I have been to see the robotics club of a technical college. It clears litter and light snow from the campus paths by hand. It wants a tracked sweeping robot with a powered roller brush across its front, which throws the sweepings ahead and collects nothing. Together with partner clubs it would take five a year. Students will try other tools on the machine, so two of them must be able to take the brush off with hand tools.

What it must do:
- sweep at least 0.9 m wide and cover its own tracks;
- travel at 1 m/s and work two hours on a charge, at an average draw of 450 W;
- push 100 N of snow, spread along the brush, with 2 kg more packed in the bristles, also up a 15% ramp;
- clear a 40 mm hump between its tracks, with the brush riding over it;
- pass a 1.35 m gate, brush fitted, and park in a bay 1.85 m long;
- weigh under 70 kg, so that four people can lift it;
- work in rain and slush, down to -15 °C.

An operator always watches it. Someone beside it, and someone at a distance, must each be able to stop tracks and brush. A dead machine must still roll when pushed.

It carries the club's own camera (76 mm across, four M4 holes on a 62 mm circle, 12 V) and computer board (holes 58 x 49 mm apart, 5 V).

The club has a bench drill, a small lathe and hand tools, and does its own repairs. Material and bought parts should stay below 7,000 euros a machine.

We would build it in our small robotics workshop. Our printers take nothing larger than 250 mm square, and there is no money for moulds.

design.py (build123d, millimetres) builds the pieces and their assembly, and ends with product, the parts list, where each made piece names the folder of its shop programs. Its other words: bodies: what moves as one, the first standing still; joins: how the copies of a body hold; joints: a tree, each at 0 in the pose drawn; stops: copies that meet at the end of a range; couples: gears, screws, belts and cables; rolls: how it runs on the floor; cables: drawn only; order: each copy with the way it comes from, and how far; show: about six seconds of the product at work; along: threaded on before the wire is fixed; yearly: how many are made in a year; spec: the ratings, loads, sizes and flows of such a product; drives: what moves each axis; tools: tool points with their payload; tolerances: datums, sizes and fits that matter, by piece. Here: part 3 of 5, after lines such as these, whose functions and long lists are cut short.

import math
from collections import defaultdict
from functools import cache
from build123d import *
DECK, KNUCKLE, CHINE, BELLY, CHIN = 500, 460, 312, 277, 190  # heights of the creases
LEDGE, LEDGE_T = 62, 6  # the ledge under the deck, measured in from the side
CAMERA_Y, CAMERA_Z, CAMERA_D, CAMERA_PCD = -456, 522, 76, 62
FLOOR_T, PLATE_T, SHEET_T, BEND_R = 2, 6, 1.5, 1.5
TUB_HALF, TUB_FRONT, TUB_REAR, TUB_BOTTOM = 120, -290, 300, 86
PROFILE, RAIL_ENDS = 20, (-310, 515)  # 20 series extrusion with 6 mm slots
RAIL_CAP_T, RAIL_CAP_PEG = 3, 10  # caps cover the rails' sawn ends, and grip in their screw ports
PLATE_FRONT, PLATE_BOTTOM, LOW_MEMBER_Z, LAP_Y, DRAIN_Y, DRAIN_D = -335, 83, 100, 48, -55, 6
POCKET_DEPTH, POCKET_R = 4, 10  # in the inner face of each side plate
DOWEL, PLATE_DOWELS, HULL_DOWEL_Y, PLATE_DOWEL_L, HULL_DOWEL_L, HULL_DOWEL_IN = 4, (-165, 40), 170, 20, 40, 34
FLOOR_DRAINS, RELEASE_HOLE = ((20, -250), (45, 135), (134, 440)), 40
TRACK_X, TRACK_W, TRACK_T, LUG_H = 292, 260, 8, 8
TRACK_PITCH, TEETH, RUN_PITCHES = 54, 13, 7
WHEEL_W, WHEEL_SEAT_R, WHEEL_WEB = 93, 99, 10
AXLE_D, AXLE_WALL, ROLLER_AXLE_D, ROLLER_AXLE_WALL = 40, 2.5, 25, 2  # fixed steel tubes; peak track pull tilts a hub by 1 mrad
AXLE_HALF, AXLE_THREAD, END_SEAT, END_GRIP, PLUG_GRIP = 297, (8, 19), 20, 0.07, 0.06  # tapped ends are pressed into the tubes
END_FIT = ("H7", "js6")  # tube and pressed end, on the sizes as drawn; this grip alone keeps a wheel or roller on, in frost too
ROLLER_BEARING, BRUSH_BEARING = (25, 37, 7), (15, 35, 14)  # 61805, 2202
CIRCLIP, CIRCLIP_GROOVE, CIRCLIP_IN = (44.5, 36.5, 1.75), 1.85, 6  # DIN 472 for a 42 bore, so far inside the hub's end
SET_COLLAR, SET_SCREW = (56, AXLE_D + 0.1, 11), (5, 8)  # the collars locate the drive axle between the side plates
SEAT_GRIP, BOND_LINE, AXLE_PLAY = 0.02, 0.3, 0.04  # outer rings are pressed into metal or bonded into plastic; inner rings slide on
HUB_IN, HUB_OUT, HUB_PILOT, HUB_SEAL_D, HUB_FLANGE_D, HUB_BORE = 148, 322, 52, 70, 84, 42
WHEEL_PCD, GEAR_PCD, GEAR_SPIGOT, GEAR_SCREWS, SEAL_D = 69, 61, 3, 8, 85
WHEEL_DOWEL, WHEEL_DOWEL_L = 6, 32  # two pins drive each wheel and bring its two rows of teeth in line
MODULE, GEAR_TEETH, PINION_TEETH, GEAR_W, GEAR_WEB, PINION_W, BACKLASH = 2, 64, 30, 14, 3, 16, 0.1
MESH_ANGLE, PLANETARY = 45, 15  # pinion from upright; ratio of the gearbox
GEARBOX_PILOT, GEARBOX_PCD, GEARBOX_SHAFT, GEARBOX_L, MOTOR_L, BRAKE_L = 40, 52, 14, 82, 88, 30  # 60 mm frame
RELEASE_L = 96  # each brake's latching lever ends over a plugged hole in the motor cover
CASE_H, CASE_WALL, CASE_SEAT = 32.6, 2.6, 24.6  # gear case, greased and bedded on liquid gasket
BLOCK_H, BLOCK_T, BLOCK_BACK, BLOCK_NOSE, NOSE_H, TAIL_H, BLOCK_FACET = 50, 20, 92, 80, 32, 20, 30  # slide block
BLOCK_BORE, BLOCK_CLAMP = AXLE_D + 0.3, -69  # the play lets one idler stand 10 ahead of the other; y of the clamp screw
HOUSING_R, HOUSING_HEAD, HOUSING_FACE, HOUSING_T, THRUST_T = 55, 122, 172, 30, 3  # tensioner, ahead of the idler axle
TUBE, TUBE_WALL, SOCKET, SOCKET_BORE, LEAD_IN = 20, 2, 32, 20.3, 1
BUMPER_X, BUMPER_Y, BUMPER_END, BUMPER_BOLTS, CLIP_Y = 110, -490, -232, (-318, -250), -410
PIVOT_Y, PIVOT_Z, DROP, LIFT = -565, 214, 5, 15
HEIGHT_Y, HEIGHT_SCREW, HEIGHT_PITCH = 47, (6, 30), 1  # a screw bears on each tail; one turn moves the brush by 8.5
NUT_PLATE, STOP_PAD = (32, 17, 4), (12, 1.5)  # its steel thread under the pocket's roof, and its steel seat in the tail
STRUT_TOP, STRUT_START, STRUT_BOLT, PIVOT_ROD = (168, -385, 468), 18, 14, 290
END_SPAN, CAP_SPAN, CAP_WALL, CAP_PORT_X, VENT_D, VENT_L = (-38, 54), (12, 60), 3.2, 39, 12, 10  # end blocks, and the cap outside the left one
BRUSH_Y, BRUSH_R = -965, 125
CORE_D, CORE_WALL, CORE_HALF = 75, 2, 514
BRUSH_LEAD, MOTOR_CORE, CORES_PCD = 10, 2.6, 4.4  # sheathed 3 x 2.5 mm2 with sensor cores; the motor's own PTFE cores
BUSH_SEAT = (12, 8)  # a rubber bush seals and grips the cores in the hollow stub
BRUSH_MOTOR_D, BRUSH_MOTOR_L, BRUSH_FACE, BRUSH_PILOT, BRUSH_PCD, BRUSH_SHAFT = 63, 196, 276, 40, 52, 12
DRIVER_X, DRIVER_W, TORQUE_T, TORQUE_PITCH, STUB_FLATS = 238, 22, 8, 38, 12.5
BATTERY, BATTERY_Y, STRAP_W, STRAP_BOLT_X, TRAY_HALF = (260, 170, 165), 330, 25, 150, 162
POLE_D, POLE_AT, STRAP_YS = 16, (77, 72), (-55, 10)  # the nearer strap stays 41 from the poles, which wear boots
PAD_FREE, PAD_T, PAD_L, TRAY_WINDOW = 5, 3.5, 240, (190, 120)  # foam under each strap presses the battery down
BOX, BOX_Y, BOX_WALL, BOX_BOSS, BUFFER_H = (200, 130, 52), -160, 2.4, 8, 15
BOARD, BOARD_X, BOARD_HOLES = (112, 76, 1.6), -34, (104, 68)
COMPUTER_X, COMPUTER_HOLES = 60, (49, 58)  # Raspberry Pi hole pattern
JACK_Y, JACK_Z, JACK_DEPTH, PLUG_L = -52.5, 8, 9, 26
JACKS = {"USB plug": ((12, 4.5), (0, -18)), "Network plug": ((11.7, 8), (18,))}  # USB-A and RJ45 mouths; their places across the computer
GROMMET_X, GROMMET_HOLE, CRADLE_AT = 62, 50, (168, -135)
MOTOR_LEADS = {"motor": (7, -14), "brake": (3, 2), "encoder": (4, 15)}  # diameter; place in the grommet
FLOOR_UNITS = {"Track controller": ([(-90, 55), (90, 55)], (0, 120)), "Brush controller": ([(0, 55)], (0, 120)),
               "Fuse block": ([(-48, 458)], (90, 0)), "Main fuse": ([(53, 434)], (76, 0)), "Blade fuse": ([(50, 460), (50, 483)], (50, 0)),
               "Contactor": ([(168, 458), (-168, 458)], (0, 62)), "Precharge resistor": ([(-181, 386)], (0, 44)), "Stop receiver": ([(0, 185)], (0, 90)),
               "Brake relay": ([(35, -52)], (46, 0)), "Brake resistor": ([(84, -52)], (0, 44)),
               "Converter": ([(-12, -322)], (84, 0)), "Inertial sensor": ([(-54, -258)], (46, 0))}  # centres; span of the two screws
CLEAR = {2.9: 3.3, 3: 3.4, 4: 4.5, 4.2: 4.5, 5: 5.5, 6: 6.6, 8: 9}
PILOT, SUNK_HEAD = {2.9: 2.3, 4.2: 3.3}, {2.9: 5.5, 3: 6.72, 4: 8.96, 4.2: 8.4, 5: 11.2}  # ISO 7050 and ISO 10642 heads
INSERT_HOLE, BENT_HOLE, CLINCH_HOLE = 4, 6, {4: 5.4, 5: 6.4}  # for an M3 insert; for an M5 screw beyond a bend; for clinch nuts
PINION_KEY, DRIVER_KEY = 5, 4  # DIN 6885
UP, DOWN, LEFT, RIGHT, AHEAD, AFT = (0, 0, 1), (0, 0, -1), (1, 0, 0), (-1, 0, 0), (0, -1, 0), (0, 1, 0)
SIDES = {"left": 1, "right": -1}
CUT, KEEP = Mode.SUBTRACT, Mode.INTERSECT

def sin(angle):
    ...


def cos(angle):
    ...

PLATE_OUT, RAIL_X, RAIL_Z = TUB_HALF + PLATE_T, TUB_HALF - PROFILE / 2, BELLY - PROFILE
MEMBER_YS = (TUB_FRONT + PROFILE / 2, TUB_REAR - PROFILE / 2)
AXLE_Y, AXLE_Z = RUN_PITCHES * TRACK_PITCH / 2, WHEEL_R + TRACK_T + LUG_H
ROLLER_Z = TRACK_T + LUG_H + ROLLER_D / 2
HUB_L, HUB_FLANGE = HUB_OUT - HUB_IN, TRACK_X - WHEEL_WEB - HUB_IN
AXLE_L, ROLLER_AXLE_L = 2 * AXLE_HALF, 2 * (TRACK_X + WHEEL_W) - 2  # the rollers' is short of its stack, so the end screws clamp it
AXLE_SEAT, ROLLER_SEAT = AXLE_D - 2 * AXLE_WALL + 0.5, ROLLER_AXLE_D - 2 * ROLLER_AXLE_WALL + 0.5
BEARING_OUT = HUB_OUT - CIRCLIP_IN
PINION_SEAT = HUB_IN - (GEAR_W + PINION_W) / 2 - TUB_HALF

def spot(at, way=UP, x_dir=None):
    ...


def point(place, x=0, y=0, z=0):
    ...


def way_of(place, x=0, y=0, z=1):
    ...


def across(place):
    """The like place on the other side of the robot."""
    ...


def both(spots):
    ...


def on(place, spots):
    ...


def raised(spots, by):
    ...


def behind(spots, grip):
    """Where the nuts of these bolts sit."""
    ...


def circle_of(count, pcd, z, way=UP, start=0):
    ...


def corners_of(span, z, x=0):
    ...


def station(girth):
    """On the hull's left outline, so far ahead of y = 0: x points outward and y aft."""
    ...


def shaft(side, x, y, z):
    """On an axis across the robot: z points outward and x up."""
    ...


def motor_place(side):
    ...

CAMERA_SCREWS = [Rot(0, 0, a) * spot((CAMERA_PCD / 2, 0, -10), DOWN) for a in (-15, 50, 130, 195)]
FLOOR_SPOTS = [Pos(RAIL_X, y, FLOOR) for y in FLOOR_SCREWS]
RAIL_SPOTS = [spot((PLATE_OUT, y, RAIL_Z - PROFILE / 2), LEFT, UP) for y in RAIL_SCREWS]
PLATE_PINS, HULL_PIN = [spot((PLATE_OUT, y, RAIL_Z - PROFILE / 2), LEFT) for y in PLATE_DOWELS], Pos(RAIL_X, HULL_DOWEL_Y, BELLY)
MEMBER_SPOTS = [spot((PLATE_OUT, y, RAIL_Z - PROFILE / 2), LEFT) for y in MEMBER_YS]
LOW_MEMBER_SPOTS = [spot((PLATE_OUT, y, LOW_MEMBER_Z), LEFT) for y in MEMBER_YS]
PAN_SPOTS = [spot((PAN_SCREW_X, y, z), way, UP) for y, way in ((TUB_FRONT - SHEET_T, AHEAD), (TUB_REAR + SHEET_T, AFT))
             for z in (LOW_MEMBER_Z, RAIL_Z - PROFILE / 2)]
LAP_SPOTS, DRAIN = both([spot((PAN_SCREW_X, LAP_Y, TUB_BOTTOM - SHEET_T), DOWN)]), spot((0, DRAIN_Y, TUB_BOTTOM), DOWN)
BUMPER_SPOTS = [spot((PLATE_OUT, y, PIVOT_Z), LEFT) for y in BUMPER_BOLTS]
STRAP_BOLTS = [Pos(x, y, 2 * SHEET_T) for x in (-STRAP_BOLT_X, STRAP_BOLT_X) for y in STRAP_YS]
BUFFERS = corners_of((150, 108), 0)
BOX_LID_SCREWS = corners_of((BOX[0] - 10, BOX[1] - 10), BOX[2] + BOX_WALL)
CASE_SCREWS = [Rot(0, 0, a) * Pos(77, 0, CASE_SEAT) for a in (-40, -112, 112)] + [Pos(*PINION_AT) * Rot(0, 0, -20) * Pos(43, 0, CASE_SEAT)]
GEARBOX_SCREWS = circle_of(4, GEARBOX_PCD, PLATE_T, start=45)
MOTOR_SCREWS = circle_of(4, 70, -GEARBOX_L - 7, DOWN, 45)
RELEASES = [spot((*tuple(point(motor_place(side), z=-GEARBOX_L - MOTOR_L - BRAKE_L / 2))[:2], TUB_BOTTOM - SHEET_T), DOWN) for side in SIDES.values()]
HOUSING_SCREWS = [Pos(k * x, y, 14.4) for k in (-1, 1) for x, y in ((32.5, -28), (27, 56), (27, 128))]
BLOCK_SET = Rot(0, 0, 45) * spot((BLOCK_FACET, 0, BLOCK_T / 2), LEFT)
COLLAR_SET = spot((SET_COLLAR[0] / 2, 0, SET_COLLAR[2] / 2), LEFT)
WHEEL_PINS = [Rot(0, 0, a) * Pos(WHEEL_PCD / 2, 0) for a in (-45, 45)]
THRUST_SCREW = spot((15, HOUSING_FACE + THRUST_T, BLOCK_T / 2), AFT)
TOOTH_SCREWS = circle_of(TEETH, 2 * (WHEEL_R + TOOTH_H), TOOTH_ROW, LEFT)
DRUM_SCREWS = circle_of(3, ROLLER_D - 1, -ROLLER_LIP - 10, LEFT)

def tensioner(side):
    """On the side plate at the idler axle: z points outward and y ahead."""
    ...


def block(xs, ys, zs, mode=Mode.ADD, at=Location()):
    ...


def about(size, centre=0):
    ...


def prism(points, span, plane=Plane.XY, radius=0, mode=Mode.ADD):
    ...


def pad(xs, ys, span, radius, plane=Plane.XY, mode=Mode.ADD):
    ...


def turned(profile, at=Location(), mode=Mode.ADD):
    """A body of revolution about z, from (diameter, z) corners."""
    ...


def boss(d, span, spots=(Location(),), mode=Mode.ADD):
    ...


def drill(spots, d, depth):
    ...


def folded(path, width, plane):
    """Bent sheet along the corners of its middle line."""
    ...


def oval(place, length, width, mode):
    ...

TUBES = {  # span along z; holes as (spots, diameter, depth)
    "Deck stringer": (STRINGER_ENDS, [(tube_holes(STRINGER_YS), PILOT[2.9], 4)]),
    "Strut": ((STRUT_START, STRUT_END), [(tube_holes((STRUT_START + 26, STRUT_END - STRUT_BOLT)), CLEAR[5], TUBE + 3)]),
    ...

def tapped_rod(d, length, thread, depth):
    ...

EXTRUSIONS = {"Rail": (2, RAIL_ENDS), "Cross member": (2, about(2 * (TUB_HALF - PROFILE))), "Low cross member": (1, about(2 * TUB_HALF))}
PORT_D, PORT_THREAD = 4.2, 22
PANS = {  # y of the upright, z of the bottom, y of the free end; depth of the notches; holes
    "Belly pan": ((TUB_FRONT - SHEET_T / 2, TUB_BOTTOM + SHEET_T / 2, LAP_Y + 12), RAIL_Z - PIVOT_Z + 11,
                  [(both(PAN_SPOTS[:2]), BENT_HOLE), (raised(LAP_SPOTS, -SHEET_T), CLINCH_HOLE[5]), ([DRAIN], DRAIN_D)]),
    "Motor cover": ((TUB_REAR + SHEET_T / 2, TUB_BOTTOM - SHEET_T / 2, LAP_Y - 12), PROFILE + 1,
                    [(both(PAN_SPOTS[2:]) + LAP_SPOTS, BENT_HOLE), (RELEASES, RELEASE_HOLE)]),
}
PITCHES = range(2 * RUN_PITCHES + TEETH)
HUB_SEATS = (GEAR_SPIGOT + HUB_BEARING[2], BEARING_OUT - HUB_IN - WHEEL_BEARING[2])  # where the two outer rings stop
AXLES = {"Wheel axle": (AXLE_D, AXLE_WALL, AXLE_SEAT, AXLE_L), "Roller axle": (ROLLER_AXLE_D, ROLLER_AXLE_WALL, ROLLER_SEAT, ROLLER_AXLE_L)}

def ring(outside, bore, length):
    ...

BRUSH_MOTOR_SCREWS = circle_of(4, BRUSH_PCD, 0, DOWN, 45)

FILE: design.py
# ======== Battery mount and electronics housing

TRAY_PATH = [(k * (BATTERY[1] / 2 + BEND_R + SHEET_T / 2), z) for k, z in ((-1, 25), (-1, SHEET_T / 2), (1, SHEET_T / 2), (1, 25))]
STRAP_HALF = [(TRAY_HALF, 1.5 * SHEET_T), (BATTERY[0] / 2 + 1.5, 1.5 * SHEET_T), (BATTERY[0] / 2 + 1.5, BATTERY[2] + PAD_T + 1.5 * SHEET_T)]
STRAP_PATH = [(-x, z) for x, z in STRAP_HALF] + STRAP_HALF[::-1]
BOARD_SCREWS = corners_of(BOARD_HOLES, BOX_BOSS + BOARD[2], BOARD_X)
COMPUTER_SCREWS = corners_of(COMPUTER_HOLES, BOX_BOSS + BOARD[2], COMPUTER_X)
BOX_EXIT = BOX[2] - 5  # height at which leads pass the box's walls


def make_battery_tray():
    with BuildPart() as tray:
        folded(TRAY_PATH, 2 * TRAY_HALF, Plane.YZ)
        drill(STRAP_BOLTS, CLEAR[5], 5)
        pad(*map(about, TRAY_WINDOW), (0, SHEET_T), POCKET_R, mode=CUT)
    return tray.part


def make_battery_strap():
    with BuildPart() as strap:
        folded(STRAP_PATH, STRAP_W, Plane.XZ)
        drill(circle_of(2, 2 * STRAP_BOLT_X, 2 * SHEET_T), BENT_HOLE, 3)
    return strap.part


def make_strap_pad():
    with BuildPart() as foam:
        pad(about(PAD_L), about(STRAP_W), (0, PAD_FREE), 2)
    return foam.part


def make_electronics_box():
    length, width, height = BOX
    with BuildPart() as box:
        pad(about(length), about(width), (0, height), 5)
        pad(about(length - 2 * BOX_WALL), about(width - 2 * BOX_WALL), (BOX_WALL, height), 3, mode=CUT)
        boss(9, (-height - BOX_WALL, -BOX_WALL), BOX_LID_SCREWS)
        boss(6.5, (-BOX_BOSS - BOARD[2], -BOARD[2]), BOARD_SCREWS + COMPUTER_SCREWS)
        drill(BOX_LID_SCREWS + BOARD_SCREWS, PILOT[2.9], 12)
        drill(COMPUTER_SCREWS, 1.7, 12)
        drill(raised(BUFFERS, BOX_WALL), CLEAR[4], 3)
        for xs, side in (((-82, 12), 1), ((-57, -47), -1)):  # ways for the leads
            block(xs, about(8, side * width / 2), (BOX_EXIT - 5, height), CUT)
        block(about(56, COMPUTER_X), about(8, -width / 2), (BOX_BOSS, height), CUT)  # the computer's plugs go in from outside
    return box.part


def make_electronics_lid():
    with BuildPart() as lid:
        pad(about(BOX[0]), about(BOX[1]), (0, BOX_WALL), 5)
        for x in about(BOX[0] - 3 * BOX_WALL - 0.6):
            block(about(BOX_WALL, x), about(BOX[1] - 30), (-4, 0))
        drill(on(Pos(0, 0, -BOX[2]), BOX_LID_SCREWS), CLEAR[2.9], 3)
        for k in range(-3, 4):
            oval(Pos(COMPUTER_X, 9 * k), 44, 3, CUT)
    return lid.part


def make_control_board():
    with BuildPart() as board:
        block(about(BOARD[0]), about(BOARD[1]), (0, BOARD[2]))
        drill(corners_of(BOARD_HOLES, BOARD[2]), 3.2, 2)
    return board.part



def make_camera():
    with BuildPart() as camera:
        boss(CAMERA_D, (0, 58))
        fillet(camera.edges().sort_by(Axis.Z)[-1], 22)
        turned([(0, 44), (56, 44), (54, 70), (42, 72), (42, 94), (38, 96), (32, 96), (30, 92), (0, 92)])
        boss(46, (-4, 0))
        drill(raised(CAMERA_SCREWS, -10), 4, 9)
    return camera.part


def make_gearbox_case():
    with BuildPart() as case:
        boss(60, (20 - GEARBOX_L, 0))
        pad(about(60), about(60), (-GEARBOX_L, 20 - GEARBOX_L), 4)
        boss(GEARBOX_PILOT - 0.04, (0, 3))
        turned([(0, 3), (17.1, 3), (17.1, -16), (44, -16), (44, -58), (22.1, -58), (22.1, 3 - GEARBOX_L), (50, 3 - GEARBOX_L), (50, -GEARBOX_L), (0, -GEARBOX_L)], mode=CUT)
        drill(raised(GEARBOX_SCREWS, -PLATE_T), 5, 12)
        drill(raised(MOTOR_SCREWS, -7), 4, 12)
    return case.part


def make_gearbox_carrier():
    end = PINION_SEAT + PINION_W - 0.5
    with BuildPart() as carrier:
        turned([(0, end), (GEARBOX_SHAFT - 0.02, end), (GEARBOX_SHAFT - 0.02, PINION_SEAT), (17, PINION_SEAT), (17, -16.2), (42, -16.2), (42, -52), (12.4, -52), (12.4, -34), (0, -34)])
        block((GEARBOX_SHAFT / 2 - 3, 9), about(PINION_KEY), (PINION_SEAT + 1, end - 0.5), CUT)
        drill([Pos(0, 0, end)], 5, 13)
    return carrier.part


def make_gearbox_sun():
    with BuildPart() as sun:
        turned([(0, -34.2), (12, -34.2), (12, -52.2), (30, -52.2), (30, -57.8), (22, -57.8), (22, -78), (11, -78), (11, -60), (0, -60)])
        block((4.5, 6), about(8), (-78, -60))  # for the flat on the motor's shaft
    return sun.part


def make_motor_stator():
    """z = 0 is the flange; the power socket looks along -y."""
    with BuildPart() as stator:
        block(about(60), about(60), (-MOTOR_L, -7))
        chamfer(stator.edges().filter_by(Axis.Z), 17)
        pad(about(60), about(60), (-7, 0), 4)
        boss(49.95, (0, 2.8))
        boss(14, (28, 36), [spot((0, 0, -MOTOR_L + 12), AHEAD)])
        turned([(0, 3), (11.1, 3), (11.1, -10), (33, -10), (33, 10 - MOTOR_L), (8.1, 10 - MOTOR_L), (8.1, -MOTOR_L), (0, -MOTOR_L)], mode=CUT)
        drill(on(Pos(0, 0, GEARBOX_L), MOTOR_SCREWS), CLEAR[4], 8)
    return stator.part

def make_motor_rotor():
    """Shaft and magnets, with the brake's disc and the encoder's disc on the tail."""
    brake, code = -MOTOR_L - 3, -MOTOR_L - BRAKE_L - 6
    with BuildPart() as rotor:
        turned([(0, 22), (11, 22), (11, -10.2), (32, -10.2), (32, 10.2 - MOTOR_L), (8, 10.2 - MOTOR_L), (8, brake), (44, brake), (44, brake - 4),
                (8, brake - 4), (8, code), (28, code), (28, code - 2), (0, code - 2)])
        block((4.5, 6), about(8), (3.5, 22), CUT)
    return rotor.part


def make_motor_brake():
    with BuildPart() as brake:
        turned([(12, 0), (58, 0), (58, -BRAKE_L), (12, -BRAKE_L), (12, -7.2), (46, -7.2), (46, -2.8), (12, -2.8)])
        boss(9, (27, 36), [spot((0, 0, -BRAKE_L / 2), AHEAD)])
        block((-RELEASE_L, -27), about(12), about(4, -BRAKE_L / 2))  # the release lever, drawn fixed
    return brake.part


def make_motor_encoder():
    with BuildPart() as encoder:
        turned([(32, 0), (46, 0), (46, -14), (42, -16), (0, -16), (0, -11), (32, -11)])
        boss(10, (21, 36), [spot((0, 0, -8), AHEAD)])
    return encoder.part


BRUSH_SHAFT_L = BRUSH_FACE - DRIVER_X - 0.5


def make_brush_motor():
    """z = 0 is the gearbox's face; the shaft points to -z."""
    with BuildPart() as motor:
        turned([(15.1, -3), (BRUSH_PILOT - 0.04, -3), (BRUSH_PILOT - 0.04, 0), (BRUSH_MOTOR_D, 0), (BRUSH_MOTOR_D, BRUSH_MOTOR_L),
                (0, BRUSH_MOTOR_L), (0, 40), (32, 40), (32, 16), (15.1, 16)])
        drill(BRUSH_MOTOR_SCREWS, 5, 11)
    return motor.part


def make_brush_motor_shaft():
    shoulder = DRIVER_X + DRIVER_W - BRUSH_FACE
    with BuildPart() as output:
        turned([(0, -BRUSH_SHAFT_L), (BRUSH_SHAFT - 0.02, -BRUSH_SHAFT_L), (BRUSH_SHAFT - 0.02, shoulder), (15, shoulder), (15, 16.2), (30, 16.2), (30, 39.8), (0, 39.8)])
        block((BRUSH_SHAFT / 2 - 2.5, 8), about(DRIVER_KEY), (shoulder - 20, shoulder - 2), CUT)
        drill([spot((0, 0, -BRUSH_SHAFT_L), DOWN)], 4, 11)
    return output.part


def make_key(width, length):
    with BuildPart() as key:
        block((0, width), about(width), (0, length))
    return key.part


def make_shaft_seal():
    with BuildPart() as seal:
        lip = [(HUB_SEAL_D + more, z) for more, z in ((2, 7), (0, 3), (0, 2), (3, 1), (5, 5))]
        turned([(SEAL_D, 0), (SEAL_D, 7), *lip, (SEAL_D - 4, 5), (SEAL_D - 4, 0)])
    return seal.part


BATTERY_POLES = [Pos(side * POLE_AT[0], POLE_AT[1], BATTERY[2]) for side in SIDES.values()]  # plus, minus


def make_battery():
    with BuildPart() as pack:
        pad(about(BATTERY[0]), (0, BATTERY[2]), about(BATTERY[1]), 3, Plane.XZ)
        block(about(BATTERY[0] - 20), about(BATTERY[1] + 2 * BEND_R - 0.4), (5, 20))
        boss(POLE_D, (0, 4), BATTERY_POLES)
    return pack.part


def make_pole_boot():
    with BuildPart() as boot:
        turned([(POLE_D - 0.6, 0), (25, 0), (25, 11), (13, 16), (9, 16), (9, 14), (21, 9.5), (21, 4), (POLE_D - 0.6, 4)])
    return boot.part


def footed_unit(name, size, terminals, d=7):
    """A case on a 3 mm foot with two screw holes, and terminals on top."""
    span = FLOOR_UNITS[name][1]
    with BuildPart() as unit:
        pad(about(max(size[0], span[0] + 12)), about(max(size[1], span[1] + 12)), (0, 3), 3)
        pad(about(size[0]), about(size[1]), (0, size[2] - 4), 3)
        boss(d, (size[2] - 4, size[2]), [Pos(x, y) for x, y in terminals.values()])
        drill([Pos(k * span[0] / 2, k * span[1] / 2, 3) for k in (-1, 1)], CLEAR[4], 3)
    return unit.part


DRIVER_PORTS = {"plus": (-24, 20), "minus": (24, 20), "motor": (-8, 44), "encoder": (8, 44), "signal": (0, -44)}
UNITS = {  # size; terminals
    "Track controller": ((70, 106, 36), DRIVER_PORTS),
    "Brush controller": ((64, 106, 32), {"plus": (-12, 20), "minus": (12, 20), "motor": (20, -20), "signal": (0, -44)}),
    "Fuse block": ((78, 56, 34), {"plus": (-31, -14), "minus": (-31, 14), **{f"{pole}{k}": (10.5 * k - 20, y) for k in range(6) for pole, y in (("+", -20), ("-", 20))}}),
    "Main fuse": ((62, 26, 28), {"in": (24, 8), "out": (-22, -5), "charge": (-24, 6)}),
    "Blade fuse": ((38, 18, 26), {"in": (-12, 0), "out": (12, 0)}),
    "Contactor": ((42, 46, 52), {"in": (7, -10), "out": (-8, 4), "coil": (-12, -15)}),
    "Precharge resistor": ((20, 32, 20), {"in": (4, -9), "out": (-4, 9)}),
    "Brake relay": ((32, 28, 28), {"in": (-9, 6), "out": (9, 6), "coil": (-9, -7)}),
    "Brake resistor": ((20, 32, 20), {"in": (4, -9), "out": (-4, 9)}),
    "Stop receiver": ((56, 78, 30), {"plug": (0, -28)}),
    "Converter": ((70, 50, 28), {"plus": (-28, 14), "minus": (-18, 14), "5V": (26, 14), "12V": (26, -14)}),
    "Inertial sensor": ((32, 28, 18), {"data": (0, 0)}),
}


def make_floor_unit(name):
    return footed_unit(name, *UNITS[name])


def panel_unit(front, depth):
    """M22 barrel behind z = 0, and a head in front of it."""
    with BuildPart() as unit:
        turned([(0, -depth), (19, -depth), (19, -14), (22, -14), (22, 0), *front, (0, front[-1][1])])
    return unit.part


def make_stop_button():
    return panel_unit([(30, 0), (30, 10), (20, 10), (20, 16), (40, 16), (40, 24), (30, 29)], 36)


def make_isolator():
    with BuildPart() as isolator:
        add(panel_unit([(44, 0), (44, 8), (30, 12)], 36))
        pad(about(42), about(9), (12, 28), 3)
    return isolator.part


def make_panel_socket():
    return panel_unit([(28, 0), (28, 4), (23, 4), (23, 16), (14, 20)], 20)


def make_grommet(hole, panel, wall):
    with BuildPart() as grommet:
        lip, bore = hole + 2 * wall, hole - 2 * wall
        turned([(bore, -wall), (lip, -wall), (lip, 0), (hole, 0), (hole, panel), (lip, panel), (lip, panel + wall), (bore, panel + wall)])
    return grommet.part


def make_entry_grommet():
    with BuildPart() as grommet:
        add(make_grommet(GROMMET_HOLE, FLOOR_T, 3))
        boss(GROMMET_HOLE, (0, FLOOR_T))
        for d, x in MOTOR_LEADS.values():
            drill([Pos(x, 0, FLOOR_T)], d, FLOOR_T)
    return grommet.part


def make_release_plug():
    with BuildPart() as plug:
        add(make_grommet(RELEASE_HOLE, SHEET_T, 1.5))
        boss(RELEASE_HOLE, (SHEET_T, SHEET_T + 1.5))
    return plug.part


def make_vent():
    with BuildPart() as vent:
        turned([(0, -VENT_L), (VENT_D, -VENT_L), (VENT_D, 0), (30, 0), (30, 11), (24, 14), (0, 14)])
    return vent.part


def make_lead_bush():
    with BuildPart() as bush:
        boss(BUSH_SEAT[0] + 1, (0, BUSH_SEAT[1]))
        boss(MOTOR_CORE, (0, BUSH_SEAT[1]), circle_of(4, CORES_PCD, 0, start=45), CUT)
    return bush.part


def make_rubber_mount():
    return tapped_rod(15, BUFFER_H, 4, 6.5)


def make_computer():
    with BuildPart() as computer:
        pad(about(56), (JACK_Y, 32.5), (0, BOARD[2]), 3)
        block(about(52), (JACK_Y, -35), (BOARD[2], 16))
        for (width, height), xs in JACKS.values():
            for x in xs:
                block(about(width, x), (JACK_Y, JACK_Y + JACK_DEPTH), about(height, JACK_Z), CUT)
        block(about(30), about(40), (BOARD[2], 12))
        block(about(36), (24, 31), (BOARD[2], 16))
        drill(corners_of(COMPUTER_HOLES, BOARD[2]), 2.7, 2)
    return computer.part


def make_plug(name):
    width, height = JACKS[name][0]
    with BuildPart() as plug:
        block(about(width), about(height), (-JACK_DEPTH, 1))
        pad(about(width + 3), about(height + 3), (1, PLUG_L), 2)
    return plug.part


def make_aerial_module():
    with BuildPart() as module:
        pad(about(40), about(40), (-14, 0), 3)
    return module.part


# ======== Standard parts

HEX = {4: 7, 5: 8, 6: 10, 8: 13, 12: 18, 22: 27}


def hexagon(flats, span, mode=Mode.ADD, plane=Plane.XY):
    prism([(flats / 2 / cos(30) * cos(60 * k), flats / 2 / cos(30) * sin(60 * k)) for k in range(6)], span, plane, mode=mode)


def make_screw(kind, d, length):
    shank = [(0, -length), (0.78 * d, -length), (d, 0.5 - length)]
    if kind in ("TAPPING", "ISO7050"):
        shank = [(0, -length), (0.2 * d, -length), (d, 0.8 * d - length)]
    with BuildPart() as screw:
        if kind == "ISO4762":
            head = {4: 7, 5: 8.5, 6: 10}[d]
            turned([*shank, (d, 0), (head, 0), (head, 0.9 * d), (0.9 * head, d), (0, d)])
            hexagon(d - 1, (0.45 * d, d), CUT)
        elif kind == "ISO7380":
            head, key = {3: (5.7, 2), 4: (7.6, 2.5), 5: (9.5, 3), 6: (10.5, 4), 8: (14, 5)}[d]
            turned([*shank, (d, 0), (head, 0), (head, 0.08 * d), (0.9 * head, 0.22 * d), (0.44 * head, 0.55 * d), (0, 0.55 * d)])
            hexagon(key, (0.22 * d, d), CUT)
        elif kind == "ISO10642":
            turned([*shank, (d, -0.62 * d), (2.24 * d, 0), (0, 0)])
            hexagon((d + 1) / 2, (-0.44 * d, 0), CUT)
        elif kind == "ISO4026":
            turned([*shank, (d, 0), (0, 0)])
            hexagon(d / 2, (-0.5 * d, 0), CUT)
        elif kind == "ISO4017":
            turned([*shank, (d, 0), (0, 0)])
            hexagon(HEX[d], (0, 0.66 * d))
        else:
            top = 0.83 * d if kind == "TAPPING" else 0
            head = [(d, 0), (1.9 * d, 0), (1.9 * d, 0.48 * d), (1.25 * d, top)] if top else [(d, (d - SUNK_HEAD[d]) / 2), (SUNK_HEAD[d], 0)]
            turned([*shank, *head, (0, top)])
            for turn in (0, 90):
                block(about(d), about(0.22 * d), (top - 1.1, top), CUT, Rot(0, 0, turn))
    return screw.part


def make_nut(d, height, insert=0):
    with BuildPart() as nut:
        hexagon(HEX[d], (0, height))
        if insert:
            turned([(0, height), (0.94 * HEX[d], height), (0.8 * HEX[d], insert), (0, insert)])
        boss(d, (0, max(height, insert)), mode=CUT)
    return nut.part


def make_clinch_nut(d, shank, body):
    with BuildPart() as nut:
        turned([(d, -0.9), (shank, -0.9), (shank, 0), (body, 0), (body, 2), (d, 2)])
    return nut.part


def make_insert():
    with BuildPart() as insert:
        turned([(3, -LEDGE_T), (INSERT_HOLE, -LEDGE_T), (INSERT_HOLE, 0), (3, 0)])
    return insert.part


def make_bearing_ring(size, outer):
    """The row of balls is drawn as a ridge in the outer ring"""
    bore, outside, width = size
    race, middle_third = bore + 0.32 * (outside - bore), width / 3
    groove = (bore + race) / 2
    with BuildPart() as half:
        if outer:
            add(ring(outside, groove + 0.2, width))
            for span in ((0, middle_third), (2 * middle_third, width)):
                boss(race + 0.2, span, mode=CUT)
        else:
            boss(groove, (0, width))
            for span in ((0, middle_third - 0.1), (2 * middle_third + 0.1, width)):
                boss(race, span)
            boss(bore, (0, width), mode=CUT)
    return half.part


def make_circlip():
    with BuildPart() as clip:
        add(ring(*CIRCLIP))
        block((0, CIRCLIP[0]), about(10), (0, CIRCLIP[2]), CUT)  # without its lugs
    return clip.part


def make_slot_nut():
    half = [(2.9, -0.4), (2.9, -1.8), (5.2, -1.8), (5.2, -3.3), (2.7, -5.8)]
    with BuildPart() as nut:
        prism(half + [(-x, z) for x, z in half[::-1]], about(11), Plane.XZ)
        drill([Location()], 5, 7)
    return nut.part


def make_rail_cap():
    with BuildPart() as cap:
        for d, y in zip((PORT_D, PORT_D - 0.5), about(PROFILE)):  # one peg grips and the other keeps it square; without crush ribs
            boss(d, (-RAIL_CAP_PEG, 0), [Pos(0, y)])
        pad(about(PROFILE), about(2 * PROFILE), (0, RAIL_CAP_T), 1.5)
        levels = cap.edges().group_by(Axis.Z)
        chamfer(levels[0] + levels[-1], 0.8)
    return cap.part


def make_dowel(d, length):
    with BuildPart() as pin:
        boss(d, (0, length))
        chamfer(pin.edges().filter_by(GeomType.CIRCLE), d / 10)
    return pin.part


def make_pivot_rod():
    with BuildPart() as rod:
        boss(8, (-PIVOT_ROD, 0))
    return rod.part


# ======== Pieces

GREY, ORANGE, BLACK = "#b4b5b8 plastic", "#f47a20 plastic", "black plastic"
ALUMINIUM, EXTRUDED, SHEET, STAINLESS = "aluminium 6061-T6", "aluminium 6063-T6", "aluminium 5052-H32", "stainless steel 304"


def handed(*names):
    return [f"{side} {name}" for name in names for side in ("Left", "Right")]


MADE = [
    ("PETG", GREY, ["Rear side panel", "Side panel", "Belt panel", "Shoulder belt panel", "Stern panel", "Fuse hatch", *(f"Middle tile {r}" for r in "ABCDE"),
                    *handed("shoulder panel", "cheek panel", "bow panel", "rear belt panel", "cheek belt panel", "nose belt panel", "stern quarter",
                            "chin", "nose tile", *(f"tile {r}" for r in "ABCDE"))]),
    ("PETG", "dark grey plastic", ["Rib", "Stem rib", *handed("shoulder rib", "cheek rib", "strut rib"), "Cross joiner", "Seam joiner", "Nose beam",
                                   "Aerial cradle", "Electronics box", "Electronics lid"]),
    ("PETG", "#96969a plastic", ["Wheel cone", "Roller end"]),
    ("PETG", BLACK, ["Slot screen", "Curved slot screen", "Gear case", "Roller drum"]),
    ("PETG", ORANGE, ["Sensor mount", *handed("strut bracket"), "Low mount", "Strut foot", "Pivot brace", "Arm socket", "Tube clamp", "Corner joint",
                      "Drive end block", "Idle end block", "Lead cap"]),
    ("PETG", "#a81812 plastic", ["Tensioner housing"]),
    ("PETG", "white plastic", ["Lead clip", "Tube clip"]),
    ("HDPE", "#d4502a plastic", ["Sprocket"]),
    ("foam", "black rubber", ["Lid gasket", "Hatch gasket", "Strap pad"]),
    ("foam", "#9c4028 rubber", ["Band collar"]),
    (EXTRUDED, "aluminium", [*(name for name in TUBES if name != "Cross tube"), *EXTRUSIONS, "Drive strip"]),
    (SHEET, "aluminium", ["Floor plate", *PANS, "Battery tray"]),
    (SHEET, "black paint", ["Battery strap"]),
    (ALUMINIUM, "aluminium", [*handed("side plate"), "Wheel hub", "Slide block", "Deck post", "Drive collar", "Roller axle tube", "Roller collar",
                              "Roller spacer", "Roller plug", "Brush core", "Motor flange", "Core driver"]),
    (ALUMINIUM, "black anodised aluminium", ["Motor can"]),
    (ALUMINIUM, "#9c4028 paint", ["Brush hub"]),
    (STAINLESS, "stainless steel", ["Stub collar", "Pivot sleeve", "Thrust plate", "Nut plate", "Stop pad"]),
    ("stainless steel 420", "stainless steel", ["Idle stub", "Motor stub"]),
    ("aluminium 7075-T6", "aluminium", ["Axle end"]),
    ("structural steel S355", "zinc steel", [*AXLES]),
    ("alloy steel 42CrMo4", "blackened steel", ["Final gear"]),
    ("case-hardening steel 16MnCr5", "blackened steel", ["Pinion"]),
    ("mild steel S235", "#8d8a8c paint", ["Bumper leg", "Bumper bar"]),
    ("structural steel S355", "#8d8a8c paint", ["Cross tube"]),  # bears the tracks' push on a kerb at one end of the brush
    ("structural steel S355", "black paint", ["Torque plate"]),
    ("FR4", "green", ["Control board"]),
]


def tapped(spots, d, pitch, depth, male=False):
    return [{"male": male, "d": d, "pitch": pitch, "from": s.position, "to": point(s, z=-depth)} for s in spots]


def unit(name, grams, finish, material="steel", threads=()):
    return {"bought": name, "grams": grams, "finish": finish, "material": material, "threads": list(threads)}


MOTOR = "brushless motor 24 V 250 W 3000 rpm, 60 mm frame, IP65, with encoder and spring-applied brake 1.3 N m with latching hand release"
GEARBOX = f"planetary gearbox {PLANETARY}:1, 40 N m, 60 mm frame, short keyed shaft, IP65"
# 0.67 N m x 16 x 0.9 = 9.6 N m at the brush for good, and twice that for a few seconds
GEARMOTOR = "brushless gear motor 24 V 280 W, 63 mm, 0.67 N m at 4000 rpm, 16:1, 250 rpm, with Hall sensors and thermal cut-out"
RUBBER_TRACK = f"endless rubber track {TRACK_W} x {len(PITCHES) * TRACK_PITCH}, pitch {TRACK_PITCH}, with steel clips, one of a matched pair"
BEARINGS = {"Wheel": ("deep-groove ball bearing 6004-2RS 20x42x12", 69), "Hub": ("deep-groove ball bearing 61808-2RS 40x52x7", 33),
            "Roller": ("deep-groove ball bearing 61805-2RS 25x37x7", 22), "Brush": ("self-aligning ball bearing 2202-2RS 15x35x14", 60)}
M22 = tapped([Location()], 22, 1.5, 14, male=True)
DOWELS = {"Wheel dowel": (WHEEL_DOWEL, WHEEL_DOWEL_L), "Plate dowel": (DOWEL, PLATE_DOWEL_L), "Hull dowel": (DOWEL, HULL_DOWEL_L)}
BOUGHT = {
    "Track": unit(RUBBER_TRACK, 3470, "#232325 rubber", "rubber"),
    "Track clips": unit(RUBBER_TRACK, 300, "zinc steel"),
    "Motor stator": unit(MOTOR, 850, "black paint"),
    "Motor rotor": unit(MOTOR, 350, "steel"),
    "Motor brake": unit(MOTOR, 410, "zinc steel"),
    "Motor encoder": unit(MOTOR, 50, BLACK, "ABS"),
    "Gearbox case": unit(GEARBOX, 700, "aluminium", threads=tapped(raised(GEARBOX_SCREWS, -PLATE_T), 5, 0.8, 12) + tapped(raised(MOTOR_SCREWS, -7), 4, 0.7, 12)),
    "Gearbox carrier": unit(GEARBOX, 320, "steel", threads=tapped([Pos(0, 0, PINION_SEAT + PINION_W - 0.5)], 5, 0.8, 13)),
    "Gearbox sun": unit(GEARBOX, 80, "steel"),
    "Brush motor": unit(GEARMOTOR, 2000, "black paint", threads=tapped(BRUSH_MOTOR_SCREWS, 5, 0.8, 11)),
    "Brush motor shaft": unit(GEARMOTOR, 200, "steel", threads=tapped([spot((0, 0, -BRUSH_SHAFT_L), DOWN)], 4, 0.7, 11)),
    "Pinion key": unit("parallel key DIN 6885 B 5x5x14", 3, "steel"),
    "Driver key": unit("parallel key DIN 6885 B 4x4x18", 2, "steel"),
    "Shaft seal": unit(f"shaft seal DIN 3760 {HUB_SEAL_D}x{SEAL_D}x7 NBR", 22, "black rubber", "rubber NBR"),
    "Bristle ring": unit(f"polypropylene wafer brush ring {CORE_D} x {2 * BRUSH_R}", 76, "#8e8e94 plastic", "PP"),
    "Swept bristle ring": unit(f"polypropylene wafer brush ring {CORE_D} x {2 * BRUSH_R}, long fill", 80, "#85858b plastic", "PP"),
    "End bristle ring": unit(f"polypropylene wafer brush ring {CORE_D} x {2 * BRUSH_R}, flared", 78, "#8e8e94 plastic", "PP"),
    "Camera": unit("outdoor network camera 12 V 3 W", 280, BLACK, "ABS", tapped(raised(CAMERA_SCREWS, -10), 4, 0.7, 9)),
    "Battery": unit("LiFePO4 battery 25.6 V 40 Ah with 80 A BMS protection and thermistor", 8000, "#1f4f9a plastic", "ABS"),
    "Track controller": unit("brushless motor controller 24 V 30 A with hardware enable", 260, "black paint", ALUMINIUM),
    "Brush controller": unit("brushless motor controller 24 V 30 A with current limit and hardware enable", 200, "black paint", ALUMINIUM),
    "Fuse block": unit("6-way blade fuse block 32 V 100 A with negative bus, three 25 A fuses and one of 1 A", 130, BLACK, "PA6"),
    "Main fuse": unit("MIDI fuse 32 V 60 A in holder", 45, "red plastic", "PA6"),
    "Blade fuse": unit("blade fuse 32 V 10 A in holder", 18, BLACK, "PA6"),
    "Contactor": unit("DC contactor 100 A, coil 24 V 4 W", 190, BLACK, "PA6"),
    "Precharge resistor": unit("aluminium-clad resistor 22 ohm 25 W", 15, "brass", ALUMINIUM),
    "Brake relay": unit("power relay 30 A, contact closed at rest, coil 24 V 2 W", 60, BLACK, "PA6"),
    "Brake resistor": unit("aluminium-clad resistor 1 ohm 25 W", 15, "brass", ALUMINIUM),
    "Stop receiver": unit("radio emergency stop receiver 24 V 1 W, contact 5 A opens on stop or loss of link", 110, "yellow plastic", "ABS"),
    "Pole boot": unit("battery terminal boot for a 16 mm pole", 4, "black rubber", "rubber"),
    "USB plug": unit("USB-A plug, moulded on its lead", 6, BLACK, "PVC"),
    "Network plug": unit("RJ45 plug with boot", 4, "grey plastic", "PC"),
    "Converter": unit("DC-DC converter 24 V to 12 V 2 A and 5 V 5 A", 130, "aluminium", ALUMINIUM),
    "Inertial sensor": unit("inertial sensor module 5 V", 20, "red plastic", "ABS"),
    "Computer": unit("single-board computer 5 V 8 W with heat sink", 70, "green plastic", "FR4"),
    "Satellite receiver": unit("GNSS receiver with patch aerial 5 V", 30, BLACK, "ABS"),
    "Radio": unit("radio modem 868 MHz with aerial 5 V", 25, BLACK, "ABS"),
    "Stop button": unit("latching emergency stop button 22 mm, normally closed, 24 V 5 A", 50, "red plastic", "PA6", M22),
    "Isolator": unit("battery isolator switch 48 V 100 A", 90, "red plastic", "PA6", M22),
    "Charge socket": unit("sealed keyed panel socket M22, 2 pins 30 A, with cap", 25, BLACK, "PA6", M22),
    "Brush socket": unit("sealed keyed panel socket M22, 3 pins 30 A and 7 signal pins, rear-release contacts, with plug", 25, BLACK, "PA6", M22),
    "Panel nut": unit("panel nut M22x1.5", 3, BLACK, "PA6", tapped([Pos(0, 0, 5)], 22, 1.5, 5)),
    "Grommet": unit(f"slit membrane grommet {GROMMET_HOLE} x {FLOOR_T} for three cables", 12, "black rubber", "rubber"),
    "Release plug": unit(f"blind rubber grommet {RELEASE_HOLE} x {SHEET_T}", 4, "black rubber", "rubber"),
    "Vent": unit("membrane breather M12x1.5, with hood", 6, BLACK, "PA6", tapped([Location()], VENT_D, 1.5, VENT_L, male=True)),
    "Vent nut": unit("panel nut M12x1.5", 1, BLACK, "PA6", tapped([Pos(0, 0, 5)], VENT_D, 1.5, 5)),
    "Circlip": unit("internal retaining clip DIN 472 42x1.75", 5, "blackened steel", "spring steel") | {"flexible": True},
    "Lead bush": unit("rubber cable sealing bush 13 x 8, four holes", 1, "black rubber", "rubber NBR"),
    "Rubber mount": unit("anti-vibration mount 15 x 15, M4 female both ends", 7, "black rubber", "rubber", tapped([Pos(0, 0, BUFFER_H), spot((0, 0, 0), DOWN)], 4, 0.7, 6.5)),
    "Slot nut": unit("T-slot nut M5, slot 6, self-holding", 2, "zinc steel", threads=tapped([Pos(0, 0, -0.4)], 5, 0.8, 5.4)),
    "Rail cap": unit("end cap for 20 x 40 slotted extrusion", 3, BLACK, "PA6"),
    "Tile screw": unit("countersunk tapping screw ISO 7050 ST2.9x9.5 A2", 0.4, "#77777a paint", STAINLESS, tapped([Pos(0, 0, -1.3)], 2.9, -1.1, 8.2, male=True)),
    "Tooth screw": unit("countersunk tapping screw ISO 7050 ST4.2x25 A2", 2, "stainless steel", STAINLESS, tapped([Pos(0, 0, -2.1)], 4.2, -1.4, 22.9, male=True)),
    "Axle washer": unit("heavy washer DIN 6340 M8", 11, "zinc steel"),
    "Roller washer": unit("large washer ISO 7094 M8", 13, "zinc steel"),
    "Pinion washer": unit("large washer ISO 7094 M5", 3, "stainless steel"),
    "Driver washer": unit("large washer 4.3 x 16 x 1.5", 2, "stainless steel"),
    **{f"{name} bearing {part}": unit(title, round(grams * share), "steel") for name, (title, grams) in BEARINGS.items()
       for part, share in (("inner", 1 / 3), ("outer", 2 / 3))},
    "Insert": {"bought": "INSERT M3x6"}, "Clinch nut M4": {"bought": "CLINCH M4"}, "Clinch nut M5": {"bought": "CLINCH M5"},
    "Pivot rod": {"bought": f"ROD M8x{PIVOT_ROD}"}, **{f"Washer M{d}": {"bought": f"ISO7089 M{d}"} for d in (5, 6, 8)},
    "Washer M12": {"bought": "ISO7089 M12", "finish": "blackened steel"},
    "Stub nut": {"bought": "ISO4035 M12x1.25", "finish": "blackened steel"},
    "Jam nut": {"bought": "ISO4035 M6", "finish": "stainless steel"},
    **{name: {"bought": f"ISO2338 {d}x{length}", "finish": "stainless steel"} for name, (d, length) in DOWELS.items()},
    **{f"Lock nut M{d}": {"bought": f"ISO10511 M{d}"} for d in (4, 5, 6, 8)},
}
SCREWS = {
    "Panel screw": ("TAPPING", 2.9, 9.5), "Long panel screw": ("TAPPING", 2.9, 13), "Foot screw": ("TAPPING", 4.2, 13), "Computer screw": ("TAPPING", 2.2, 6.5),
    "Lid screw": ("ISO10642", 3, 10), "Can screw": ("ISO10642", 3, 10), "Driver screw": ("ISO10642", 5, 16), "Jack screw": ("ISO4017", 8, 130),
    "Clamp screw": ("ISO4017", 6, 30), "Set screw": ("ISO4026", *SET_SCREW), "Height screw": ("ISO4026", *HEIGHT_SCREW),
    **{f"Button screw M{d}x{n}": ("ISO7380", d, n) for d, lengths in ((3, (10,)), (4, (8, 10, 22)), (5, (8, 10, 12, 20, 35, 40, 50)), (6, (35,)), (8, (20,))) for n in lengths},
    **{f"Cap screw M{d}x{n}": ("ISO4762", d, n) for d, n in ((4, 12), (4, 16), (5, 20), (5, 30), (6, 30))},
}
pieces = {name: {"folder": name.lower().replace(" ", "_"), "material": material, "finish": finish} for material, finish, names in MADE for name in names}
pieces["Nut plate"]["threads"] = tapped([Pos(0, 0, NUT_PLATE[2])], HEIGHT_SCREW[0], HEIGHT_PITCH, NUT_PLATE[2])
pieces |= BOUGHT | {name: {"bought": "{} {}{}x{}".format(kind, "M" * (kind != "TAPPING"), *size), "finish": "stainless steel"} for name, (kind, *size) in SCREWS.items()}


def fitted(d, zs, size):
    return {"features": [{"at": [d / 2, 0, z], "size": size} for z in zs]}


tolerances = {name: fitted(seat, about(length - END_SEAT, length / 2), END_FIT[0]) for name, (_, _, seat, length) in AXLES.items()}
tolerances |= {"Axle end": fitted(AXLE_SEAT + END_GRIP, [-END_SEAT / 2], END_FIT[1]),
               "Roller plug": fitted(ROLLER_SEAT + PLUG_GRIP, [END_SEAT / 2], END_FIT[1])}


# ======== Assembly, step by step
# Screws in tapped metal take medium thread locker. Bolts through prints or across tubes work in shear and are only snugged:
# M4 and M5 to 1 N m, M6 and M8 to 2 N m, the stub nut to 5 N m. Hull seams, the nose beam's ends, the sensor mount and the lead cap
# are bedded in sealant. Each slot nut stays where it is put, by a sprung ball.

places, bodies, joins = defaultdict(list), defaultdict(list, chassis=[]), []


class Stage:
    """The robot, or a group that is built aside: it places copies and notes the steps."""

    def __init__(self, name, body="chassis"):
        self.name, self.body, self.steps = name, body, []

    def copy(self, piece, place, body=None):
        places[piece].append(place)
        name = f"{piece}-{len(places[piece])}"
        bodies[body or self.body].append(name)
        return name

    def step(self, names, way, travel):
        self.steps.append({"put": names, "from": [round(v, 5) for v in Vector(way).normalized()], "travel": travel})
        return names

    def put(self, piece, place, way=None, travel=80, body=None):
        return self.step([self.copy(piece, place, body)], way or way_of(place), travel)[0]

    def each(self, piece, spots, travel=25, body=None):
        """Fasteners, each along its own axis; parallel ones share a step."""
        names, alike = [self.copy(piece, s, body) for s in spots], defaultdict(list)
        for name, s in zip(names, spots):
            alike[tuple(round(v, 5) for v in way_of(s))].append(name)
        for way, some in alike.items():
            self.step(some, way, SCREWS[piece][2] + 3 if piece in SCREWS else travel)
        return names

    def bolt(self, d, length, spots, grip, clear=1):
        self.each(f"Button screw M{d}x{length}", spots)
        self.each(f"Lock nut M{d}", behind(spots, grip), length - grip + clear)

    def bearing(self, name, place, way, seat, fixed, held="press"):
        inner, outer = self.copy(f"{name} bearing inner", place, fixed), self.copy(f"{name} bearing outer", place)
        self.step([inner, outer], way, 50)
        join(held, seat, outer)

    def fit(self, group, way, travel):
        self.steps.append({"group": group.name, "steps": group.steps})
        self.step([f"@{group.name}"], way, travel)


def join(kind, host, *others):
    joins.extend([other, host, kind] for other in others)


def on_axle(place, hole):
    """Where the set screw of this hole sits when its tip bears on a wheel axle."""
    mouth = math.hypot(hole.position.X, hole.position.Y)
    return [place * hole * Pos(0, 0, (AXLE_D - AXLE_PLAY) / 2 + SET_SCREW[1] - mouth)]


def drive_side(name, side):
    stage, at, out, inward = Stage(f"{name} drive"), motor_place(side), (side, 0, 0), (-side, 0, 0)
    keyed, flange = at * Rot(0, 0, MESH_ANGLE + 180 / PINION_TEETH), at * Pos(0, 0, -GEARBOX_L)
    pinion, rotor = f"{name} pinion", f"{name} rotor"
    plate = stage.put(f"{name.title()} side plate", spot((TUB_HALF if side > 0 else -PLATE_OUT, 0, 0), LEFT, AFT))
    join("press", plate, *stage.each("Plate dowel", raised(PLATE_PINS if side > 0 else map(across, PLATE_PINS), -PLATE_DOWEL_L)))
    stage.step([stage.copy("Gearbox case", at), stage.copy("Gearbox carrier", keyed, pinion), stage.copy("Gearbox sun", at, rotor)], inward, 60)
    stage.each("Button screw M5x12", on(at, GEARBOX_SCREWS))
    stage.step([stage.copy("Motor stator", flange), stage.copy("Motor rotor", flange, rotor), stage.copy("Motor brake", flange * Pos(0, 0, -MOTOR_L)),
                stage.copy("Motor encoder", flange * Pos(0, 0, -MOTOR_L - BRAKE_L))], inward, 60)
    stage.each("Cap screw M4x16", on(at, MOTOR_SCREWS))
    stage.put("Pinion key", keyed * Pos(GEARBOX_SHAFT / 2 - 3, 0, PINION_SEAT + 1), way_of(keyed, 1, 0, 0), 10, pinion)
    stage.put("Pinion", keyed * Pos(0, 0, PINION_SEAT), out, body=pinion)
    stage.put("Pinion washer", keyed * Pos(0, 0, PINION_SEAT + PINION_W), out, body=pinion)
    stage.each("Button screw M5x12", [keyed * Pos(0, 0, PINION_SEAT + PINION_W + 2)], body=pinion)
    return stage


def plugged_axle(piece, plug, x, y, z, body="chassis"):
    axle = Stage(f"{piece.lower()} {len(places[piece]) + 1}", body)
    tube = axle.put(piece, shaft(1, -AXLES[piece][3] / 2, y, z))
    join("press", tube, *axle.each(plug, [shaft(side, x, y, z) for side in SIDES.values()]))
    return axle


def build_chassis(robot):
    robot.put("Cross member", spot((0, MEMBER_YS[0], RAIL_Z), LEFT, AFT))
    left = robot.put("Rail", spot((RAIL_X, 0, RAIL_Z), AFT, RIGHT), LEFT)
    robot.put("Cross member", spot((0, MEMBER_YS[1], RAIL_Z), LEFT, AFT), RIGHT)
    robot.step([robot.copy("Slot nut", s) for s in raised(both(PAN_SPOTS[1::2]), -SHEET_T)], RIGHT, 220)
    right = robot.put("Rail", spot((-RAIL_X, 0, RAIL_Z), AFT, RIGHT), RIGHT)
    robot.each("Button screw M5x40", both(on(Pos(-PLATE_T, 0, PROFILE), MEMBER_SPOTS)))
    robot.step([robot.copy("Slot nut", s) for s in both(raised(RAIL_SPOTS, -PLATE_T) + raised(FLOOR_SPOTS, -FLOOR_T))], AFT, 850)
    for rail, pin in zip((left, right), robot.each("Hull dowel", raised(both([HULL_PIN]), -HULL_DOWEL_IN), HULL_DOWEL_L)):
        join("press", rail, pin)
    for rail, side in zip((left, right), SIDES.values()):
        join("press", rail, *robot.each("Rail cap", [spot((side * RAIL_X, y, RAIL_Z), way, LEFT) for y, way in zip(RAIL_ENDS, (AHEAD, AFT))]))
    for name, side in SIDES.items():
        robot.fit(drive_side(name, side), (side, 0, 0), 280)
        if side > 0:
            for y in MEMBER_YS:
                robot.put("Low cross member", spot((0, y, LOW_MEMBER_Z), LEFT, AFT), DOWN)
            robot.step([robot.copy("Slot nut", s) for s in raised(both(PAN_SPOTS[::2]), -SHEET_T)], RIGHT, 240)
        hand = list if side > 0 else lambda spots: [across(s) for s in spots]
        robot.each("Button screw M5x12", hand(RAIL_SPOTS))
        robot.each("Button screw M5x40", hand(MEMBER_SPOTS))
        robot.each("Button screw M5x20", hand(LOW_MEMBER_SPOTS))
    bumper = Stage("bumper")  # mitred, MIG welded and dressed flush; the weld chamfers aren't drawn
    bar = bumper.put("Bumper bar", spot((0, BUMPER_Y, PIVOT_Z), LEFT, AHEAD))
    join("weld", bar, *[bumper.put("Bumper leg", s) for s in both([spot((BUMPER_X, BUMPER_Y, PIVOT_Z), AFT, LEFT)])])
    robot.fit(bumper, AHEAD, 150)
    robot.bolt(6, 35, both(BUMPER_SPOTS), PLATE_T + TUBE)
    for y, body in ((AXLE_Y, "chassis"), (-AXLE_Y, "idler axle")):
        robot.fit(plugged_axle("Wheel axle", "Axle end", AXLE_HALF, y, AXLE_Z, body), LEFT, AXLE_L)
    belly = Stage("belly")
    join("press", belly.put("Belly pan", Location()), *belly.each("Clinch nut M5", behind(LAP_SPOTS, 2 * SHEET_T)))
    robot.fit(belly, DOWN, 240)
    robot.put("Roller axle tube", shaft(1, -TUB_HALF, 0, ROLLER_Z), DOWN, 120)
    robot.fit(plugged_axle("Roller axle", "Roller plug", ROLLER_AXLE_L / 2 - END_SEAT, 0, ROLLER_Z), LEFT, ROLLER_AXLE_L)
    robot.put("Motor cover", Location(), DOWN, 240)
    robot.each("Washer M5", both(PAN_SPOTS))
    robot.each("Button screw M5x8", raised(both(PAN_SPOTS), 1) + LAP_SPOTS)
    robot.each("Release plug", raised(RELEASES, -SHEET_T))

def wheel_hub(name, side, y, body, carrier):
    hub, at = Stage(f"{body} hub", body), shaft(side, HUB_IN, y, AXLE_Z)
    out, inward = (side, 0, 0), (-side, 0, 0)
    barrel = hub.put("Wheel hub", at)
    join("press", barrel, *hub.each("Wheel dowel", on(at, raised(WHEEL_PINS, HUB_FLANGE + 2 * WHEEL_WEB - WHEEL_DOWEL_L)), 60))
    hub.bearing("Hub", at * Pos(0, 0, GEAR_SPIGOT), inward, barrel, carrier)
    hub.bearing("Wheel", at * Pos(0, 0, HUB_SEATS[1]), out, barrel, carrier)
    hub.put("Circlip", at * Pos(0, 0, HUB_L - CIRCLIP_IN), travel=20)
    if y > 0:
        case, base = Stage(f"{name} gear case"), shaft(side, PLATE_OUT, y, AXLE_Z)
        join("press", case.put("Gear case", base), case.put("Shaft seal", base * Pos(0, 0, CASE_H - 8)))
        hub.fit(case, inward, 40)
        hub.put("Final gear", at * Pos(0, 0, -GEAR_W), inward)
        hub.each("Cap screw M4x12", on(at, circle_of(GEAR_SCREWS, GEAR_PCD, -GEAR_WEB, DOWN)))
    return hub


def wheel(face, body):
    cone = Stage(f"wheel {len(places['Wheel cone']) + 1}", body)
    cone.put("Wheel cone", face)
    cone.put("Sprocket", face, -way_of(face), 100)
    cone.each("Tooth screw", on(face, TOOTH_SCREWS), 28)
    return cone


def road_roller(name, side):
    roller, centre = Stage(f"{name} road roller", f"{name} roller"), shaft(side, TRACK_X, 0, ROLLER_Z)
    roller.put("Roller drum", centre)
    for turn in (0, 180):
        face = centre * Rot(turn, 0, 0) * Pos(0, 0, WHEEL_W)
        end = roller.put("Roller end", face)
        roller.each("Tile screw", on(face, DRUM_SCREWS))
        if turn:
            roller.put("Roller spacer", centre * Pos(0, 0, ROLLER_BEARING[2] - WHEEL_W), way_of(face), 200, "chassis")
        roller.bearing("Roller", face * Pos(0, 0, -ROLLER_BEARING[2]), way_of(face), end, "chassis", "glue")
    return roller


def build_running_gear(robot, name, side):
    out = (side, 0, 0)
    robot.put("Slide block", tensioner(side), travel=240, body="idler axle")
    robot.each("Set screw", on_axle(tensioner(side), BLOCK_SET), body="idler axle")
    robot.put("Tensioner housing", tensioner(side), travel=240)
    robot.each("Cap screw M5x20", on(tensioner(side), HOUSING_SCREWS))
    thrust = spot(point(tensioner(side), 0, HOUSING_FACE, BLOCK_T / 2), AHEAD, UP)
    robot.put("Thrust plate", thrust, travel=30)
    robot.each("Panel screw", [thrust * Pos(THRUST_SCREW.position.X, 0, THRUST_T)])
    rear = shaft(side, PLATE_OUT, AXLE_Y, AXLE_Z)
    robot.put("Drive collar", rear, travel=240)
    robot.each("Set screw", on_axle(rear, COLLAR_SET))
    clamp = tensioner(side) * Pos(0, BLOCK_CLAMP, BLOCK_T)  # tightened last, by a spanner from below
    robot.each("Washer M6", [clamp])
    robot.each("Clamp screw", raised([clamp], 1.6))
    axles = ((AXLE_Y, "chassis", f"{name} drive wheel"), (-AXLE_Y, "idler axle", f"{name} idler"))
    for y, carrier, body in axles:
        robot.fit(wheel_hub(name, side, y, body, carrier), out, 240)
        if y > 0:
            robot.each("Cap screw M5x30", on(rear, CASE_SCREWS))
        centre = shaft(side, TRACK_X, y, AXLE_Z)
        for face in (centre * Rot(180, 0, 0), centre):
            robot.fit(wheel(face, body), out, 240)
        seats = on(centre, circle_of(4, WHEEL_PCD, WHEEL_WEB))
        robot.each("Washer M6", seats, 100, body)
        robot.each("Cap screw M6x30", raised(seats, 1.6), body=body)
    robot.put("Roller collar", shaft(side, PLATE_OUT, 0, ROLLER_Z), travel=300)
    robot.fit(road_roller(name, side), out, 240)
    robot.put("Roller washer", shaft(side, TRACK_X + WHEEL_W, 0, ROLLER_Z))
    robot.each("Button screw M8x20", [shaft(side, TRACK_X + WHEEL_W + 3, 0, ROLLER_Z)])
    robot.step([robot.copy(piece, Pos(side * TRACK_X, 0, AXLE_Z)) for piece in ("Track", "Track clips")], out, 300)
    robot.each("Jack screw", [thrust * Pos(0, 0, THRUST_T)], body=f"{name} jack screw")
    for y, carrier, _ in axles:
        robot.each("Axle washer", [shaft(side, BEARING_OUT, y, AXLE_Z)], body=carrier)
        robot.each("Button screw M8x20", [shaft(side, BEARING_OUT + 4, y, AXLE_Z)], body=carrier)


def both_sides(name, girth):
    """The piece and its place on each side: one piece twice, or a left and a right one."""
    home = station(girth) * Pos(0, 0, KNUCKLE)
    if name in pieces:
        return [(name, home, way_of(home, 1, 0, 0)), (name, across(home), way_of(across(home), 1, 0, 0))]
    return [(f"Left {name}", home, way_of(home, 1, 0, 0)), (f"Right {name}", across(home) * Rot(0, 0, 180), way_of(across(home), 1, 0, 0))]
